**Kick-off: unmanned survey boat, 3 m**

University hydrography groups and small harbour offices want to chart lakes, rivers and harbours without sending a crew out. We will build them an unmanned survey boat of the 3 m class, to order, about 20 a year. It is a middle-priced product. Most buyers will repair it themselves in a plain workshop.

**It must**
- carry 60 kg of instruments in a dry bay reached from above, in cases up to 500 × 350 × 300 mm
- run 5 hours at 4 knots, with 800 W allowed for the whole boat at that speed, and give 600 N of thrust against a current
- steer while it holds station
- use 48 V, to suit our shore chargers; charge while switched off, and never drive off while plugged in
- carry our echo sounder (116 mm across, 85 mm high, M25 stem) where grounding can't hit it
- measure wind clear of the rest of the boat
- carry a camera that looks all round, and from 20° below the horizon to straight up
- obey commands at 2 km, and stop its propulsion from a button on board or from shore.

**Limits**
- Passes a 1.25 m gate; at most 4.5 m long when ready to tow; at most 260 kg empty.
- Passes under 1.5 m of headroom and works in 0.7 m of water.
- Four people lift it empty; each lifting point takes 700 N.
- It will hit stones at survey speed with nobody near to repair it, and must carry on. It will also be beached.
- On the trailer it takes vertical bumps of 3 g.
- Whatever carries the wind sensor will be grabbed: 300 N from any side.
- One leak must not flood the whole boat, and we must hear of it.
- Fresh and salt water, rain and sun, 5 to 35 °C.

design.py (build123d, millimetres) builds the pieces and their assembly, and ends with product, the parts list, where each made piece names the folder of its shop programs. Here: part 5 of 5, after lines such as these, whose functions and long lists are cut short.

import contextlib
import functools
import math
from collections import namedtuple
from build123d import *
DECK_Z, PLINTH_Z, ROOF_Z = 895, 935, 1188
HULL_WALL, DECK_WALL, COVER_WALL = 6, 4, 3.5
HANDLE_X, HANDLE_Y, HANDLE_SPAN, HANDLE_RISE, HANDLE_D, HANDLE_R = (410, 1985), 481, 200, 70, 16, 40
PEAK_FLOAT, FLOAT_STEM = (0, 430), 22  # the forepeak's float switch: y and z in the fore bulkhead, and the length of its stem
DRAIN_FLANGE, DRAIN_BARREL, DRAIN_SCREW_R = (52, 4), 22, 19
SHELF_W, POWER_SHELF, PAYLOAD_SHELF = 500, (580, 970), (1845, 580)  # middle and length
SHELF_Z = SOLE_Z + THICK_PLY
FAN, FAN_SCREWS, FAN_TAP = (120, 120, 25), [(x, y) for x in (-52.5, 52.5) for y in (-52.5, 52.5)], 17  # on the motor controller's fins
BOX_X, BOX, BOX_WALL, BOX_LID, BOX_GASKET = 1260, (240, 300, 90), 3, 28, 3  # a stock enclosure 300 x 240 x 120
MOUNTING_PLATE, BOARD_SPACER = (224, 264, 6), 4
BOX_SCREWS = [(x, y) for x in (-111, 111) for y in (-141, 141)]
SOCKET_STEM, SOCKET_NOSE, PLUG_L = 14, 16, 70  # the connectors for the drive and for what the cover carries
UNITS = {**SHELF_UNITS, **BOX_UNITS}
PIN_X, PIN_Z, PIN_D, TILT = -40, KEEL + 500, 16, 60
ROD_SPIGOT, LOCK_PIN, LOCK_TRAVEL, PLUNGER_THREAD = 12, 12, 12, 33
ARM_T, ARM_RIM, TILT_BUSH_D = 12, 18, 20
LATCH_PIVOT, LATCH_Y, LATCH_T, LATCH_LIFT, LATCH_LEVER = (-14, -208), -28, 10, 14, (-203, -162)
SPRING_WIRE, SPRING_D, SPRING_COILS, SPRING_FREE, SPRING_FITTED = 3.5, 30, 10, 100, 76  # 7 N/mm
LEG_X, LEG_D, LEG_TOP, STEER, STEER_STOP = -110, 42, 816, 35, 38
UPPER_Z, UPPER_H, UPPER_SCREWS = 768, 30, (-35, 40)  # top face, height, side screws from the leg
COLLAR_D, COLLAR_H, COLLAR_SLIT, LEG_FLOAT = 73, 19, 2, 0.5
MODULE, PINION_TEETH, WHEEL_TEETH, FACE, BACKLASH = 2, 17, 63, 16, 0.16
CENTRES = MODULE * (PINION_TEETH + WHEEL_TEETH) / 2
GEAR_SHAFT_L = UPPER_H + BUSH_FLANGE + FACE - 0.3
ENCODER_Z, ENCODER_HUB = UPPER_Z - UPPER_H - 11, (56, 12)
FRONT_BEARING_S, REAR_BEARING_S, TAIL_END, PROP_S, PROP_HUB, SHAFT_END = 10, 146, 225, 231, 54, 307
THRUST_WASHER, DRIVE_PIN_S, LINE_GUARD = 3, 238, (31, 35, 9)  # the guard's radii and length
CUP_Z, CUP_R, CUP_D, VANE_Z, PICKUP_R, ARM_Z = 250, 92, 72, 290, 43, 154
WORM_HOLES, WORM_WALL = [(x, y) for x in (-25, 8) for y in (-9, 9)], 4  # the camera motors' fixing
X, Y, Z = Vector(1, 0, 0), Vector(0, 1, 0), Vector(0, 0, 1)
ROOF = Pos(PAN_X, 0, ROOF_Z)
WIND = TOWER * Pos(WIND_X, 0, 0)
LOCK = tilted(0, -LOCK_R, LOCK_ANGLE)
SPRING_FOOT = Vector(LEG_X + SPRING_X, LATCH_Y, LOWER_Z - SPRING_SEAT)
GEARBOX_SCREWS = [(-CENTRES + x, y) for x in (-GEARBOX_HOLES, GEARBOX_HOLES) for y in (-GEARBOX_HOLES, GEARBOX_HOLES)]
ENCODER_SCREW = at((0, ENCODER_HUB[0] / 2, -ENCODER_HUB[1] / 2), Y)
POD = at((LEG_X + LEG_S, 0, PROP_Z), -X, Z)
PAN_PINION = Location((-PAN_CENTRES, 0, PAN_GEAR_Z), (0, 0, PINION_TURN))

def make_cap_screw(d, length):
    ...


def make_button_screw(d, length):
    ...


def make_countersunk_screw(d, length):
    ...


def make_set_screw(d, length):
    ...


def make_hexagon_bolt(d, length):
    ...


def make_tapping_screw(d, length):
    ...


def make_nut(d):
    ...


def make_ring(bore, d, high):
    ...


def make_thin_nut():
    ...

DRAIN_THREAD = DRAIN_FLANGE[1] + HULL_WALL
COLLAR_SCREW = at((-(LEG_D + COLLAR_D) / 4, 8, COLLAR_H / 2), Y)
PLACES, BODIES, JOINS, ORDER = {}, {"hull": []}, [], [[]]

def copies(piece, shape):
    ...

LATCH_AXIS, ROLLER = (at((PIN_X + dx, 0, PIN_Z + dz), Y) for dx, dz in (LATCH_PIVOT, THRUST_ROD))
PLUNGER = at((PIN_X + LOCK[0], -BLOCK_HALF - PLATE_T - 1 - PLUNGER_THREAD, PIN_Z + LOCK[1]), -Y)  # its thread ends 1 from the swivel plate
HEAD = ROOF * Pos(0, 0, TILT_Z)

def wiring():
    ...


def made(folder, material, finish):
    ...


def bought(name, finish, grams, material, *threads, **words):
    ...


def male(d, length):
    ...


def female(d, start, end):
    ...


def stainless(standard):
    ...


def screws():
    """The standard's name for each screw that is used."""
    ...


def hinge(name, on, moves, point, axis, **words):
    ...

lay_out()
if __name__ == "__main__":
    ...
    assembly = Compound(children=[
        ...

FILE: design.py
        *copies("Board spacer", make_ring(3.2, 6, BOARD_SPACER)),  # Board spacer
        *copies("Thin nut M20", make_thin_nut()),  # Thin nut M20
        *copies("Nut M4", make_nut(4)),  # Nut M4
        *copies("Nut M5", make_nut(5)),  # Nut M5
        *copies("Nut M6", make_nut(6)),  # Nut M6
        *copies("Nut M8", make_nut(8)),  # Nut M8
        *copies("Nut M10", make_nut(10)),  # Nut M10
        *copies("Nut M12", make_nut(12)),  # Nut M12
        *copies("Washer M5", make_ring(5.3, 10, 1)),  # Washer M5
        *copies("Washer M10", make_ring(10.5, 20, 2)),  # Washer M10
        *copies("Washer M12", make_ring(13, 24, 2.5)),  # Washer M12
        *copies("Washer M16", make_ring(17, 30, THRUST_WASHER)),  # Washer M16
        *copies("Large washer M5", make_ring(5.3, 20, 1.2)),  # Large washer M5
        *copies("Large washer M8", make_ring(8.4, 24, 2)),  # Large washer M8
        *copies("Large washer M10", make_ring(10.5, 30, 2.5)),  # Large washer M10
        *copies("Large washer M12", make_ring(13, 37, 3)),  # Large washer M12
        *copies("Penny washer M6", make_ring(6.4, 30, 1.5)),  # Penny washer M6
        *copies("Thick washer M8", make_ring(8.4, 30, 4)),  # Thick washer M8
        *copies("Cap screw M3x20", make_cap_screw(3, 20)),  # Cap screw M3x20
        *copies("Cap screw M4x12", make_cap_screw(4, 12)),  # Cap screw M4x12
        *copies("Cap screw M4x40", make_cap_screw(4, 40)),  # Cap screw M4x40
        *copies("Cap screw M5x12", make_cap_screw(5, 12)),  # Cap screw M5x12
        *copies("Cap screw M5x16", make_cap_screw(5, 16)),  # Cap screw M5x16
        *copies("Cap screw M6x30", make_cap_screw(6, 30)),  # Cap screw M6x30
        *copies("Cap screw M8x20", make_cap_screw(8, 20)),  # Cap screw M8x20
        *copies("Cap screw M8x25", make_cap_screw(8, 25)),  # Cap screw M8x25
        *copies("Cap screw M8x30", make_cap_screw(8, 30)),  # Cap screw M8x30
        *copies("Cap screw M8x40", make_cap_screw(8, 40)),  # Cap screw M8x40
        *copies("Button screw M4x16", make_button_screw(4, 16)),  # Button screw M4x16
        *copies("Button screw M4x20", make_button_screw(4, 20)),  # Button screw M4x20
        *copies("Button screw M5x10", make_button_screw(5, 10)),  # Button screw M5x10
        *copies("Button screw M5x16", make_button_screw(5, 16)),  # Button screw M5x16
        *copies("Countersunk screw M3x8", make_countersunk_screw(3, 8)),  # Countersunk screw M3x8
        *copies("Countersunk screw M3x10", make_countersunk_screw(3, 10)),  # Countersunk screw M3x10
        *copies("Countersunk screw M5x16", make_countersunk_screw(5, 16)),  # Countersunk screw M5x16
        *copies("Countersunk screw M5x20", make_countersunk_screw(5, 20)),  # Countersunk screw M5x20
        *copies("Countersunk screw M5x25", make_countersunk_screw(5, 25)),  # Countersunk screw M5x25
        *copies("Countersunk screw M8x20", make_countersunk_screw(8, 20)),  # Countersunk screw M8x20
        *copies("Set screw M4x6", make_set_screw(4, 6)),  # Set screw M4x6
        *copies("Set screw M4x10", make_set_screw(4, 10)),  # Set screw M4x10
        *copies("Set screw M5x10", make_set_screw(5, 10)),  # Set screw M5x10
        *copies("Set screw M8x14", make_set_screw(8, 14)),  # Set screw M8x14
        *copies("Set screw M8x20", make_set_screw(8, 20)),  # Set screw M8x20
        *copies("Hexagon bolt M6x20", make_hexagon_bolt(6, 20)),  # Hexagon bolt M6x20
        *copies("Hexagon bolt M6x35", make_hexagon_bolt(6, 35)),  # Hexagon bolt M6x35
        *copies("Hexagon bolt M10x70", make_hexagon_bolt(10, 70)),  # Hexagon bolt M10x70
        *copies("Hexagon bolt M10x80", make_hexagon_bolt(10, 80)),  # Hexagon bolt M10x80
        *copies("Tapping screw 2.9x9.5", make_tapping_screw(2.9, 9.5)),  # Tapping screw 2.9x9.5
        *copies("Tapping screw 2.9x13", make_tapping_screw(2.9, 13)),  # Tapping screw 2.9x13
        *copies("Tapping screw 4.2x25", make_tapping_screw(4.2, 25)),  # Tapping screw 4.2x25
        *copies("Tapping screw 4.8x13", make_tapping_screw(4.8, 13)),  # Tapping screw 4.8x13
        *copies("Tapping screw 4.8x19", make_tapping_screw(4.8, 19)),  # Tapping screw 4.8x19
    ])

    product = {
        "name": "Unmanned survey boat, 3 m",
        "yearly": 20,
        "pieces": {
            # Hull, deck, cover and hatch lids are formed from ABS sheet with a cap of ASA, which lies outside
            "Hull": made("hull", "ABS", "white plastic"),
            "Deck": made("deck", "ABS", "white plastic"),
            "Cover": made("cover", "ABS", "white plastic"),
            "Hatch lid": made("hatch_lid", "ABS", "white plastic"),
            "Skeg": made("skeg", "ABS", "white plastic"),
            "Skeg angle": made("skeg_angle", "stainless steel 316", "stainless steel"),
            "Hatch gasket": made("hatch_gasket", "foam", "black foam"),
            "Light gasket": made("light_gasket", "foam", "black foam"),
            "Isolator gasket": made("isolator_gasket", "foam", "black foam"),
            "Rub rail": made("rub_rail", "PVC", "black plastic"),
            "Bow rail": made("bow_rail", "PVC", "black plastic"),
            "Starboard rail joiner": made("starboard_rail_joiner", "PVC", "black plastic"),
            "Port rail joiner": made("port_rail_joiner", "PVC", "black plastic"),
            "Handle": made("handle", "stainless steel 316", "#3c3638 paint"),
            "Probe holder": made("probe_holder", "PA12", "black plastic"),
            "Handle backing": made("handle_backing", "aluminium 5052-H32", "aluminium"),
            "Handle foot": made("handle_foot", "stainless steel 316", "#3c3638 paint"),
            "Aft handle pad": made("aft_handle_pad", "ABS", "white plastic"),
            "Fore handle pad": made("fore_handle_pad", "ABS", "white plastic"),
            "Eye pad": made("eye_pad", "PA12", "white plastic"),
            "Eye saddle": made("eye_saddle", "PA12", "black plastic"),
            "Lock arm": {**made("lock_arm", "aluminium 6061-T6", "anodised aluminium"), "threads": [female(20, (*LOCK, ARM_T), (*LOCK, 0))]},
            "Tie rod": made("tie_rod", "stainless steel 316", "stainless steel"),
            "Reverse latch": made("reverse_latch", "stainless steel 316", "stainless steel"),
            "Latch roller": made("latch_roller", "stainless steel 316", "stainless steel"),
            "Latch pin": made("latch_pin", "stainless steel 316", "stainless steel"),
            "Latch bush": made("latch_bush", "acetal (POM)", "white plastic"),
            "Latch spring": made("latch_spring", "stainless steel 304", "stainless steel"),
            "Transom core": made("transom_core", "plywood", "plywood"),
            "Drive pad": made("drive_pad", "plywood", "plywood"),
            "Deck pad": made("deck_pad", "plywood", "plywood"),
            "Power shelf": made("power_shelf", "plywood", "plywood"),
            "Payload shelf": made("payload_shelf", "plywood", "plywood"),
            "Aft bulkhead": made("aft_bulkhead", "plywood", "plywood"),
            "Fore bulkhead": made("fore_bulkhead", "plywood", "plywood"),
            "Stern floor": made("stern_floor", "plywood", "plywood"),
            "Aft floor": made("aft_floor", "plywood", "plywood"),
            "Mid floor": made("mid_floor", "plywood", "plywood"),
            "Fore floor": made("fore_floor", "plywood", "plywood"),
            "Aft stringer": made("aft_stringer", "plywood", "plywood"),
            "Fore stringer": made("fore_stringer", "plywood", "plywood"),
            "Buoyancy block": made("buoyancy_block", "foam", "#d8d2b8 foam"),
            "Battery tray": made("battery_tray", "aluminium 5052-H32", "aluminium"),
            "Small battery tray": made("small_battery_tray", "aluminium 5052-H32", "aluminium"),
            "Cover cleat": made("cover_cleat", "aluminium 5052-H32", "aluminium"),
            "Battery strap": made("battery_strap", "aluminium 5052-H32", "aluminium"),
            "Small battery strap": made("small_battery_strap", "aluminium 5052-H32", "aluminium"),
            "Mounting plate": made("mounting_plate", "ABS", "white plastic"),
            "Autopilot board": made("autopilot_board", "FR4", "green"),
            "Pedestal base": made("pedestal_base", "aluminium 5052-H32", "#9fa6b2 paint"),
            "Pedestal top": made("pedestal_top", "aluminium 5052-H32", "#9fa6b2 paint"),
            "Aft cowl": made("aft_cowl", "aluminium 5052-H32", "#9fa6b2 paint"),
            "Front cowl": made("front_cowl", "aluminium 5052-H32", "#9fa6b2 paint"),
            "Starboard apron": made("starboard_apron", "aluminium 5052-H32", "#9fa6b2 paint"),
            "Starboard transom bracket": made("starboard_transom_bracket", "aluminium 5052-H32", "anodised aluminium"),
            "Starboard swivel plate": made("starboard_swivel_plate", "aluminium 6061-T6", "anodised aluminium"),
            "Port apron": made("port_apron", "aluminium 5052-H32", "#9fa6b2 paint"),
            "Port transom bracket": made("port_transom_bracket", "aluminium 5052-H32", "anodised aluminium"),
            "Port swivel plate": made("port_swivel_plate", "aluminium 6061-T6", "anodised aluminium"),
            "Apron guard": made("apron_guard", "PVC", "white plastic"),
            "Tilt pin": made("tilt_pin", "stainless steel 316", "stainless steel"),
            "Tilt bush": made("tilt_bush", "acetal (POM)", "white plastic"),
            "Leg bush": made("leg_bush", "acetal (POM)", "white plastic"),
            "Upper block": made("upper_block", "aluminium 6061-T6", "anodised aluminium"),
            "Lower block": made("lower_block", "aluminium 6061-T6", "anodised aluminium"),
            "Steering wheel": made("steering_wheel", "phosphor bronze", "bronze"),
            "Pinion": made("pinion", "stainless steel 316", "stainless steel"),
            "Leg": made("leg", "stainless steel 316", "stainless steel"),
            "Gear guard": made("gear_guard", "PA12", "black plastic"),
            "Leg fairing": made("leg_fairing", "aluminium 5052-H32", "black paint"),
            "Fairing foot": made("fairing_foot", "aluminium 5052-H32", "black paint"),
            "Ventilation plate": made("ventilation_plate", "aluminium 5052-H32", "black paint"),
            "Splash plate": made("splash_plate", "aluminium 5052-H32", "black paint"),
            "Spray shield": made("spray_shield", "aluminium 5052-H32", "black paint"),
            "Pod nose": made("pod_nose", "aluminium 6061-T6", "black paint"),
            "Pod housing": made("pod_housing", "aluminium 6061-T6", "black paint"),
            "Pod tail": made("pod_tail", "aluminium 6061-T6", "black paint"),
            "Pod fin": made("pod_fin", "aluminium 5052-H32", "black paint"),
            "Propeller shaft": made("propeller_shaft", "stainless steel 316", "stainless steel"),
            "Rotor hub": made("rotor_hub", "aluminium 6061-T6", "aluminium"),
            "Cup hub": made("cup_hub", "aluminium 6061-T6", "anodised aluminium"),
            "Wind base": made("wind_base", "acetal (POM)", "white plastic"),
            "Wind body": made("wind_body", "aluminium 6061-T6", "black paint"),
            "Wind mast": made("wind_mast", "aluminium 6061-T6", "black paint"),
            "Wind stem": made("wind_stem", "aluminium 6061-T6", "anodised aluminium"),
            "Wind cups": made("wind_cups", "PA12", "black plastic"),
            "Wind vane": made("wind_vane", "PA12", "black plastic"),
            "Pickup arm": made("pickup_arm", "PA12", "black plastic"),
            "Camera head": made("camera_head", "PA12", "black paint"),
            "Camera face": made("camera_face", "PA12", "black paint"),
            "Face gasket": made("face_gasket", "foam", "black foam"),
            "Pan housing": made("pan_housing", "aluminium 6061-T6", "anodised aluminium"),
            "Pan spindle": made("pan_spindle", "aluminium 6061-T6", "anodised aluminium"),
            "Pan gear": made("pan_gear", "acetal (POM)", "white plastic"),
            "Pan pinion": made("pan_pinion", "aluminium 6061-T6", "anodised aluminium"),
            "Pan case": made("pan_case", "PA12", "white plastic"),
            "Tilt hub": made("tilt_hub", "aluminium 6061-T6", "anodised aluminium"),
            "Camera yoke": made("camera_yoke", "PA12", "white plastic"),
            "Yoke cheek": made("yoke_cheek", "PA12", "white plastic"),
            "Cover tape": bought("closed-cell foam tape 12 x 3, self-adhesive", "light grey foam", 25, "foam"),
            "Deck bond": bought("methacrylate structural adhesive, gap-filling: the lap", "light grey plastic", 1180, "resin"),
            "Aft bulkhead bond": bought("methacrylate structural adhesive, gap-filling: the aft bead", "light grey plastic", 45, "resin"),
            "Fore bulkhead bond": bought("methacrylate structural adhesive, gap-filling: the fore bead", "light grey plastic", 42, "resin"),
            "Frame bed": bought("polyurethane marine adhesive sealant, elastic: under the frame", "white plastic", 4400, "resin"),
            "Transom bed": bought("polyurethane marine adhesive sealant, elastic: behind the transom core", "white plastic", 1030, "resin"),
            "Propeller": bought("three-blade propeller 280 x 230, right-hand, moulded on a stainless hub, bore 16, for a drive pin of 5", "dark grey plastic", 520, "PA6-GF30"),
            "Battery pad": bought("closed-cell foam pad 50 x 20 x 3, self-adhesive", "black foam", 0.4, "foam"),
            "Drive battery": bought("LiFePO4 battery 48 V 50 Ah, with protection board, thermistor, fuse and CAN socket", "#23406e plastic", 25000, "ABS"),
            "Control battery": bought("LiFePO4 battery 12 V 20 Ah, with protection board, thermistor and fuse 25 A", "black plastic", 2800, "ABS"),
            "Main fuse": bought("ANL fuse 80 A in its holder", "black plastic", 130, "PC"),
            "Contactor": bought("sealed contactor 48 V 100 A, coil 12 V 3 W, with precharge resistor", "black plastic", 420, "PC"),
            "Motor controller": bought("sealed brushless motor controller 48 V 80 A, Hall inputs, CAN", "anodised aluminium", 1900, "aluminium", *[female(4, (x, y, z), (x, y, z - FAN_TAP)) for x, y in FAN_SCREWS for z in UNITS["Motor controller"][2][2:]]),
            "Fan": bought("axial fan 120 x 120 x 25, 12 V 4 W, 135 m3/h, with wire guard and thermostat", "black plastic", 190, "PBT-GF30"),
            "Shunt": bought("battery monitor 48 V on a shunt of 100 A, with negative bus bar, fused sense lead and CAN", "black plastic", 220, "PC"),
            "Steering converter": bought("isolated DC converter 48 V to 24 V 10 A, fused", "aluminium", 420, "aluminium"),
            "Charger": bought("isolated DC battery charger 48 V to 12 V 10 A, fused", "aluminium", 420, "aluminium"),
            "Fuse block": bought("blade fuse block 12 V, six ways of 5 A", "black plastic", 140, "PC"),

            "Charge fuse": bought("fuse block 58 V with a stud for 25 mm2, three ways: 15 A, 10 A and 1 A", "black plastic", 120, "PC"),
            "Steering fuse": bought("bolt-down fuse 58 V 15 A in its holder, with studs for 25 mm2", "black plastic", 45, "PC"),
            "Charge relay": bought("sealed DC relay 60 V 30 A, coil 12 V, with an auxiliary contact that opens as it closes", "black plastic", 130, "PC"),
            "Pump fuses": bought("bilge panel 12 V: two fuses of 5 A, and an alarm that sounds while a pump draws current", "black plastic", 80, "PC"),
            "Control box": bought("polycarbonate enclosure 300 x 240 x 120, IP67, holes cut by its supplier: the base, with feet and inserts M4", "light grey plastic", 660, "PC", *[female(4, (x, y, BOX[2]), (x, y, BOX[2] - 10)) for x, y in BOX_SCREWS]),
            "Box gasket": bought("polycarbonate enclosure 300 x 240 x 120, IP67: its gasket of closed-cell foam", "black foam", 2, "foam"),
            "Box lid": bought("polycarbonate enclosure 300 x 240 x 120, IP67, holes cut by its supplier: the clear lid", "clear", 370, "PC"),
            "Mission computer": bought("fanless mission computer 12 V 8 W, with network switch, compass and motion sensor", "anodised aluminium", 330, "aluminium"),
            "Steering driver": bought("brushed motor driver 24 V 12 A, PWM input", "#b3241c plastic", 70, "aluminium"),
            "Satellite receiver": bought("GNSS receiver 5 V 1 W, two aerials", "aluminium", 60, "aluminium"),
            "Data radio": bought("data radio 12 V 3 W, 868 MHz for commands and 2.4 GHz for video, with a latching relay contact 3 A that only a stop command opens", "#23406e plastic", 80, "aluminium"),
            "Bilge pump": bought("bilge pump 12 V 30 W with float switch and alarm lead", "#b3241c plastic", 380, "ABS"),
            "Float switch": bought("side-mounted float switch with reed contact, stem M16", "black plastic", 25, "PA6", male(16, FLOAT_STEM)),
            "Gland M32": bought("cable gland M32, long thread, with membrane seal for several cables, IP68", "light grey plastic", 35, "PA6", male(32, 20)),
            "Gland M16": bought("cable gland M16 with bend guard, IP68", "black plastic", 12, "PA6", male(16, 10)),
            "Locknut M16": bought("nylon locknut M16 x 1.5", "light grey plastic", 3, "PA6", female(16, (0, 0, 6), (0, 0, 0))),
            "Locknut M22": bought("nylon locknut M22 x 1.5", "light grey plastic", 4, "PA6", female(22, (0, 0, 6), (0, 0, 0))),
            "Locknut M25": bought("nylon locknut M25 x 1.5", "light grey plastic", 5, "PA6", female(25, (0, 0, 6), (0, 0, 0))),
            "Locknut M32": bought("nylon locknut M32 x 1.5", "light grey plastic", 6, "PA6", female(32, (0, 0, 6), (0, 0, 0))),
            "Locknut M40": bought("nylon locknut M40 x 1.5", "light grey plastic", 9, "PA6", female(40, (0, 0, 6), (0, 0, 0))),
            "Hull socket": bought("flush socket with sealed flap, IP68, M25", "white plastic", 70, "PA6", male(25, 22)),
            "Charge socket": bought("flush charge socket with sealed flap, and a sealed switch that any plug opens, IP68, M25", "white plastic", 80, "PA6", male(25, 22)),
            "Through hull": bought("through-hull hose fitting 19 with non-return flap, M25", "black plastic", 25, "PA6", male(25, 25)),
            "Outlet washer": bought("flat sealing washer 25 x 36 x 2, EPDM", "black rubber", 1.3, "rubber EPDM"),
            "Eye washer": bought("flat sealing washer 16 x 32 x 2, EPDM", "black rubber", 1.4, "rubber EPDM"),
            "Fender eye": bought("nylon lashing eye, stem M16", "black plastic", 12, "PA6", male(16, 16)),
            "Breather": bought("breather M32 with ePTFE membrane, IP68, 16 L/min at 12 mbar", "black plastic", 20, "PC", male(32, 12)),
            "Inspection ring": bought("screw-in inspection port with O-ring, 185 clear", "white plastic", 170, "ABS"),
            "Inspection lid": bought("screw-in inspection port with O-ring, 185 clear", "white plastic", 220, "ABS"),
            "Drain socket": bought("garboard drain socket M16 x 1.5, flange 52 with three holes, stainless", "stainless steel", 62, "stainless steel 316", female(16, (0, 0, DRAIN_FLANGE[1]), (0, 0, -HULL_WALL))),
            "Drain plug": bought("drain plug M16 with sealing ring", "black plastic", 10, "PA6", male(16, DRAIN_THREAD)),
            "Side light": bought("LED navigation side light 12 V 1 W", "black plastic", 130, "PC", male(16, 22)),
            "Echo sounder": bought("survey echo sounder 200 kHz, 12 V 4 W, through-hull stem M25", "black plastic", 1600, "PVC", male(25, 28)),
            "Bow eye": bought("long bow eye M12, stainless", "blackened steel", 420, "stainless steel 316", male(12, 50)),
            "Water probe": bought("infrared thermometer for the water's surface, 12 V, RS-485, 20 x 175", "black plastic", 150, "PVC"),
            "Beacon": bought("LED beacon 12 V 3 W, stem M16", "#1f3f7a plastic", 220, "PC", male(16, 18)),
            "Vent": bought("mushroom vent, stem M16", "black plastic", 10, "PA6", male(16, 12)),
            "Box socket": bought("circular connector, 37 poles, IP68: panel socket M32 and screw-on cable plug", "black plastic", 40, "PA6", male(32, SOCKET_STEM), {**male(32, 0), "from": [0, 0, 4], "to": [0, 0, SOCKET_NOSE]}),
            "Cover plug": bought("circular connector, 37 poles, IP68: panel socket M32 and screw-on cable plug", "black plastic", 70, "PA6", female(32, (0, 0, 5), (0, 0, SOCKET_NOSE))),
            "Drive socket": bought("hybrid connector, 3 poles of 80 A, 2 of 15 A and 12 for signals, IP68: panel socket M40 and screw-on cable plug", "black plastic", 110, "PA6", male(40, SOCKET_STEM), {**male(40, 0), "from": [0, 0, 4], "to": [0, 0, SOCKET_NOSE]}),
            "Drive plug": bought("hybrid connector, 3 poles of 80 A, 2 of 15 A and 12 for signals, IP68: panel socket M40 and screw-on cable plug", "black plastic", 160, "PA6", female(40, (0, 0, 5), (0, 0, SOCKET_NOSE))),
            "Satellite aerial": bought("GNSS aerial, stem M16", "#b8c0cc plastic", 190, "ASA", male(16, 18)),
            "Radio aerial": bought("radio aerial 868 MHz and 2.4 GHz, stem M16", "black plastic", 35, "ABS", male(16, 14)),
            "Stop button": bought("sealed emergency stop button 22 mm, 40 mm head, 2 NC", "#4a1218 plastic", 28, "PA6", male(22, 13)),
            "Stop button contacts": bought("sealed emergency stop button 22 mm, 40 mm head, 2 NC", "grey plastic", 28, "PA6"),
            "Isolator": bought("sealed two-pole battery isolator switch 48 V 200 A, stem M25", "black plastic", 260, "PA6", male(25, 15)),
            "Cable bush": bought("nylon cable bush 20 x 18 x 32", "black plastic", 3, "PA6"),
            "Potting": bought("polyurethane potting resin", "black plastic", 3, "resin"),
            "Spindle liner": bought("nylon cable bush 12 x 10 x 60", "black plastic", 2, "PA6"),
            "Bearing shim": bought("shim ring DIN 988 37 x 47 x 1.2", "steel", 6, "steel"),
            "Small cable bush": bought("nylon cable bush 16 x 11 x 6", "black plastic", 0.8, "PA6"),
            "Index plunger": bought("stainless index plunger M20x1.5, pin 12, travel 12, with rest position", "stainless steel", 60, "stainless steel 316", male(20, PLUNGER_THREAD)),
            "Plunger pin": bought("stainless index plunger M20x1.5, pin 12, travel 12, with rest position", "black plastic", 60, "stainless steel 316"),
            "Steering motor": bought("sealed worm gear motor 24 V 60 W, 20 N m (30 at peak), 13 rpm, self-locking", "dark grey paint", 1500, "aluminium", *[female(6, (x + CENTRES, y, 0), (x + CENTRES, y, -12)) for x, y in GEARBOX_SCREWS]),
            "Steering motor shaft": bought("sealed worm gear motor 24 V 60 W, 20 N m (30 at peak), 13 rpm, self-locking", "stainless steel", 110, "stainless steel 316", female(5, (0, 0, GEAR_SHAFT_L), (0, 0, GEAR_SHAFT_L - 14))),
            "Leg grommet": bought("split cable grommet for a bore of 32, gripping 16, EPDM", "black rubber", 14, "rubber EPDM"),
            "Leg collar": bought("one-piece clamp collar 42 x 73 x 19 for a screw M8, stainless", "stainless steel", 385, "stainless steel 316", female(8, *[(COLLAR_SCREW.position.X, y, COLLAR_H / 2) for y in (-COLLAR_SLIT / 2, -16)])),
            "Encoder ring": bought("absolute angle encoder 5 V: ring magnet 80 x 42 x 8 on a hub, and sealed reader, air gap 0.5 to 1.5", "stainless steel", 340, "stainless steel 430", female(5, ENCODER_SCREW.position, (ENCODER_SCREW * Pos(0, 0, (LEG_D - ENCODER_HUB[0]) / 2)).position)),
            "Encoder reader": bought("absolute angle encoder 5 V: ring magnet 80 x 42 x 8 on a hub, and sealed reader, air gap 0.5 to 1.5", "black plastic", 20, "PA6"),
            "Stator": bought("frameless brushless motor 115 x 90, 48 V 2 kW, 15 N m (25 at peak), Hall sensors and thermistor", "steel", 2280, "laminated silicon steel"),
            "Stator windings": bought("frameless brushless motor 115 x 90, 48 V 2 kW, 15 N m (25 at peak), Hall sensors and thermistor", "copper", 320, "copper"),
            "Rotor": bought("frameless brushless motor 115 x 90, 48 V 2 kW, 15 N m (25 at peak), Hall sensors and thermistor", "nickel", 1190, "steel ring with neodymium magnets"),
            "Shaft seal": bought("rotary shaft seal 20 x 35 x 7, type A, nbr", "black rubber", 10, "rubber NBR"),
            "Pod O-ring": {"bought": "ORING 110x3"},
            "Anode": bought("zinc disc anode 50 with stud M8", "zinc", 150, "zinc", male(8, 20)),
            "Camera motor": bought("sealed worm gear motor 12 V 10 rpm, 1 N m, IP67, with shaft seal and absolute encoder on its output, shaft 6 mm", "black paint", 170, "zinc alloy", *[female(3, (x, y, 0), (x, y, -5)) for x, y in WORM_HOLES]),
            "Camera motor shaft": bought("sealed worm gear motor 12 V 10 rpm, 1 N m, IP67, with shaft seal and absolute encoder on its output, shaft 6 mm", "stainless steel", 9, "stainless steel 316"),
            "Camera module": bought("sealed network camera module 12 V 2 W, 34 x 50", "black plastic", 70, "aluminium"),
            "Slip ring": bought("sealed capsule slip ring 22, flange 44, 18 ways of 2 A, for Ethernet", "black plastic", 25, "PC"),
            "Slip ring rotor": bought("sealed capsule slip ring 22, flange 44, 18 ways of 2 A, for Ethernet", "black plastic", 5, "PC"),
            "Lead seal": bought("polyurethane marine sealant", "black plastic", 0.4, "resin"),
            "Vent plug": bought("push-in vent plug for a hole of 6, with ePTFE membrane, IP67", "black plastic", 0.3, "PC"),
            "Vane spindle": bought("hardened and ground stainless shaft 4 f7 x 262", "stainless steel", 26, "stainless steel 420"),
            "Vane magnet": bought("disc magnet 6 x 3, neodymium, magnetised across", "nickel", 0.6, "neodymium"),
            "Angle sensor": bought("magnetic angle sensor module 5 V", "black plastic", 3, "FR4"),
            "Speed pickup": bought("Hall speed pickup 5 V with air thermometer, 12 across", "black plastic", 20, "PA6"),
            "Magnet": {"bought": "MAGNET 6x3"},
            "Stop peg": stainless("ISO2338 12x32"),
            "Drive pin": stainless("ISO2338 5x40"),
            "Bearing 684 ZZ inner ring": stainless("BEARING 684"),
            "Bearing 684 ZZ outer ring": stainless("BEARING 684"),
            "Bearing 688 ZZ inner ring": stainless("BEARING 688"),
            "Bearing 688 ZZ outer ring": stainless("BEARING 688"),
            "Bearing 6902 2RS inner ring": stainless("BEARING 6902"),
            "Bearing 6902 2RS outer ring": stainless("BEARING 6902"),
            "Bearing 6804 2RS inner ring": stainless("BEARING 6804"),
            "Bearing 6804 2RS outer ring": stainless("BEARING 6804"),
            "Bearing 6204 2RS inner ring": stainless("BEARING 6204"),
            "Bearing 6204 2RS outer ring": stainless("BEARING 6204"),
            "Bearing 6205 2RS inner ring": stainless("BEARING 6205"),
            "Bearing 6205 2RS outer ring": stainless("BEARING 6205"),
            "Shaft circlip 16": bought("shaft circlip DIN 471 16 x 1, groove 15.2 x 1.1", "stainless steel", 0.8, "stainless spring steel 301", flexible=True),
            "Shaft circlip 20": bought("shaft circlip DIN 471 20 x 1.2, groove 19 x 1.3", "stainless steel", 1.3, "stainless spring steel 301", flexible=True),
            "Parallel key": bought("parallel key DIN6885 A 5 x 5 x 16, stainless", "stainless steel", 3, "stainless steel 316"),
            "Rail screw": bought("pan-head thread-forming screw for plastics 5 x 18, blunt, stainless", "stainless steel", 3.6, "stainless steel 316", {**male(5, 18), "pitch": -2.24}),
            "Thumb screw": bought("knurled thumb screw M6 x 20, with collar, head 24 x 15", "stainless steel", 30, "stainless steel 316", male(6, 20)),
            "Tee nut M8": bought("tee nut M8 x 15, stainless", "stainless steel", 7, "stainless steel 316", female(8, (0, 0, 1.5), (0, 0, -13.5))),
            "Rivet nut M6": bought("closed-end rivet nut M6, flat head, stainless", "stainless steel", 5, "stainless steel 316", female(6, (0, 0, 1.5), (0, 0, -16.5))),
            "Clinch nut M5": stainless("CLINCH M5"),
            "Board spacer": bought("nylon spacer 3.2 x 6 x 4", "white plastic", 0.1, "PA6"),
            "Thin nut M20": stainless("ISO4035 M20x1.5"),
            "Nut M4": stainless("ISO10511 M4"),
            "Nut M5": stainless("ISO7040 M5"),
            "Nut M6": stainless("ISO7040 M6"),
            "Nut M8": stainless("ISO7040 M8"),
            "Nut M10": stainless("ISO7040 M10"),
            "Nut M12": stainless("ISO7040 M12"),
            "Washer M5": stainless("ISO7089 M5"),
            "Washer M10": stainless("ISO7089 M10"),
            "Washer M12": stainless("ISO7089 M12"),
            "Washer M16": stainless("ISO7089 M16"),
            "Large washer M5": bought("large washer M5, 20 x 1.2, stainless", "stainless steel", 3, "stainless steel 316"),
            "Large washer M8": bought("large washer M8, 24 x 2, stainless", "stainless steel", 6, "stainless steel 316"),
            "Large washer M10": bought("large washer M10, 30 x 2.5, stainless", "stainless steel", 12, "stainless steel 316"),
            "Large washer M12": bought("large washer M12, 37 x 3, stainless", "stainless steel", 22, "stainless steel 316"),
            "Penny washer M6": bought("penny washer M6, 30 x 1.5, stainless", "stainless steel", 8, "stainless steel 316"),
            "Thick washer M8": bought("thick washer M8, 30 x 4, stainless", "stainless steel", 21, "stainless steel 316"),
            **screws(),
        },
        "bodies": BODIES,
        "joins": JOINS,
        "joints": [
            hinge("latch", "swivel", "latch", LATCH_AXIS.position, -Y, range=[0, LATCH_LIFT]),
            hinge("latch roller", "hull", "roller", ROLLER.position, Y),
            hinge("tilt", "hull", "swivel", (PIN_X, 0, PIN_Z), Y, range=[0, TILT], after={"latch": LATCH_LIFT}, holds_by=["Reverse latch-1", "Latch roller-1"]),
            {"name": "tilt lock", "type": "slide", "on": "hull", "moves": "plunger", "at": list(PLUNGER.position), "axis": list(Y), "range": [0, LOCK_TRAVEL], "after": {"latch": LATCH_LIFT, "tilt": TILT}},
            hinge("steering", "swivel", "leg", (LEG_X, 0, UPPER_Z), Z, range=[-STEER, STEER]),
            hinge("pinion", "swivel", "pinion", (LEG_X - CENTRES, 0, UPPER_Z), Z),
            hinge("propeller", "leg", "propeller", POD.position, X),
            hinge("wind cups", "hull", "cups", (WIND * Pos(0, 0, CUP_Z)).position, Z, holds_by="load"),
            hinge("wind vane", "hull", "vane", (WIND * Pos(0, 0, VANE_Z)).position, Z, holds_by="load"),
            hinge("camera pan", "hull", "yoke", ROOF.position, Z, range=[-180, 180]),
            hinge("pan pinion", "hull", "pan pinion", (ROOF * PAN_PINION).position, Z),
            hinge("camera tilt", "yoke", "head", HEAD.position, -Y, range=[-20, 90]),
        ],
        "stops": [
            {"joint": "tilt", "at": 0, "between": ["Starboard swivel plate-1", "Latch roller-1"]},
            {"joint": "tilt", "at": TILT, "between": ["Starboard swivel plate-1", "Tie rod-2"]},
            *({"joint": "latch", "at": end, "between": ["Reverse latch-1", "Lower block-1"]} for end in (0, LATCH_LIFT)),
        ],
        "springs": [{"copy": "Latch spring-1", "from": ["swivel", list(SPRING_FOOT)], "to": ["latch", list(SPRING_FOOT + Z * SPRING_FITTED)]}],
        "couples": [
            {"follows": "pinion", "drive": "steering", "ratio": -WHEEL_TEETH / PINION_TEETH, "between": ["Pinion-1", "Steering wheel-1"]},
            {"follows": "pan pinion", "drive": "camera pan", "ratio": -1, "between": ["Pan pinion-1", "Pan gear-1"]},
        ],
        "drives": [
            {"joint": "steering", "by": ["Steering motor-1", "Steering motor shaft-1"], "rated": 60, "peak": 100, "speed": 20, "brake": True},
            {"joint": "propeller", "by": ["Stator-1", "Rotor-1"], "rated": 15, "peak": 25, "speed": 7800},
            {"joint": "camera pan", "by": ["Camera motor-1", "Camera motor shaft-1"], "rated": 0.9, "peak": 1.8, "speed": 60, "brake": True},
            {"joint": "camera tilt", "by": ["Camera motor-2", "Camera motor shaft-2"], "rated": 1, "peak": 2, "speed": 40, "brake": True},
        ],
        "tools": [{"on": "Payload shelf-1", "at": [PAYLOAD_SHELF[0], 0, SHELF_Z], "payload_kg": 60}],  # instruments, under the fore hatch
        "balances": True,  # it floats
        # Rails, and what hangs on them
        # 48 V, 80 A: two packs in parallel, main fuse, isolator, contactor; the return runs over the shunt. 25 mm2, up to each branch's fuse too.
        #   Pod motor (70 A peak): motor controller, three phases of 10 mm2 and a Hall lead, by the drive's plug and down the leg. Commands by CAN.
        #     Astern, the controller limits the thrust to 350 N, which puts 220 N m on the reverse latch; that holds 300.
        # 48 V, never switched: the charge fuse block, behind the main fuse and ahead of the isolator, so the boat is charged switched off.
        #   Charge socket (15 A): over the charge relay, whose coil the shore charger feeds by two pilot pins. Unplugged, its pins are dead;
        #     plugged in, the relay's auxiliary contact breaks the contactor's coil lead, and so does the socket's own switch, even without mains; the drive cannot run. The packs' boards end the charge.
        #   Charger for the control battery (10 A).
        #   Battery monitor in the shunt (1 A). It and the packs' boards report to the autopilot on the controller's CAN.
        # 24 V, 10 A: steering converter, behind the contactor and the steering fuse.
        #   Steering motor (8 A peak): steering driver in the control box, by the aft loom and the drive's plug. Its worm holds it.
        # 12 V, never switched: control battery, pump fuses with their sounder.
        #   Two bilge pumps (2.5 A): a fuse and a float switch each, and an alarm lead to the board. The forepeak has a float switch and alarm lead alone.
        # 12 V, 10 A: control battery, the isolator's second pole, fuse block.
        #   Autopilot board and mission computer: one fuse each, by the aft loom. The controller's fan (0.3 A): its own fuse.
        #   On the board, the logic, the stop loop, the side lights, the beacon and the thermometer each have a fuse of their own.
        #   Stop loop: the stop button and the radio's relay contact in series. The relay latches open on a stop from shore, until shore resets it.
        #     A lost link leaves it closed and goes to the autopilot's failsafe, which holds station and then runs home along its track.
        #     Contactor coil (0.25 A): on that loop, switched by a watchdog that drops it 0.1 s after the processor's pulses end. It cuts pod and steering.
        #     Camera pan and tilt (0.6 A): two bridges on that loop; cover plug, and for the tilt the slip ring.
        #   Side lights, beacon: switches on the board. Water thermometer: RS-485 on the board, by the fore loom.
        #   Echo sounder, cameras, data socket, satellite receiver, radio: fed and read by the mission computer.
        #     Of the slip ring's 18 ways each camera takes 4 for Ethernet and 2 for its supply, and the tilt motor with its encoder 5.
        # 5 V, 0.5 A: step-down module for the logic alone.
        # 5 V, 0.5 A: second module for the sensors. Steering encoder, vane sensor and speed pickup, by the aft loom; the camera's two absolute encoders, by the cover plug.
        "cables": wiring(),
        "order": ORDER[0],
        "show": [
            {"move": {"propeller": 1080, "wind cups": 360, "steering": STEER, "camera pan": 90, "wind vane": 30}, "seconds": 1.5, "steady": True},
            {"move": {"propeller": 2520, "wind cups": 840, "steering": -STEER, "camera pan": -120, "camera tilt": 60, "wind vane": -40}, "seconds": 2, "steady": True},
            {"move": {"propeller": 3240, "wind cups": 1080, "steering": 0, "camera pan": 0, "camera tilt": 0, "wind vane": 0}, "seconds": 1, "steady": True},
            {"move": {"latch": LATCH_LIFT}, "seconds": 0.3},
            {"move": {"tilt": TILT}, "seconds": 1.2},
            {"move": {"tilt lock": LOCK_TRAVEL, "latch": 0}, "seconds": 0.3},
        ],
        "spec": {
            "size": [None, 1108, None],
            "grams": 200000,
            "volts": 48,
            "watts": 800,  # at survey speed
            "run_hours": 5,
            "loads": [
                {"on": "Propeller shaft-1", "newtons": 600, "way": [1, 0, 0], "at": list((POD * Pos(0, 0, PROP_S)).position)},
                {"on": "Payload shelf-1", "newtons": 600, "way": [0, 0, -1], "at": [PAYLOAD_SHELF[0], 0, SHELF_Z]},
                {"on": "Handle-1", "newtons": 700, "way": [0, 0, 1], "at": [HANDLE_X[0], -HANDLE_Y, DECK_Z + HANDLE_RISE]},
                {"joint": "steering", "newton_metres": 60},
                {"joint": "propeller", "newton_metres": 15},
            ],
        },
    }
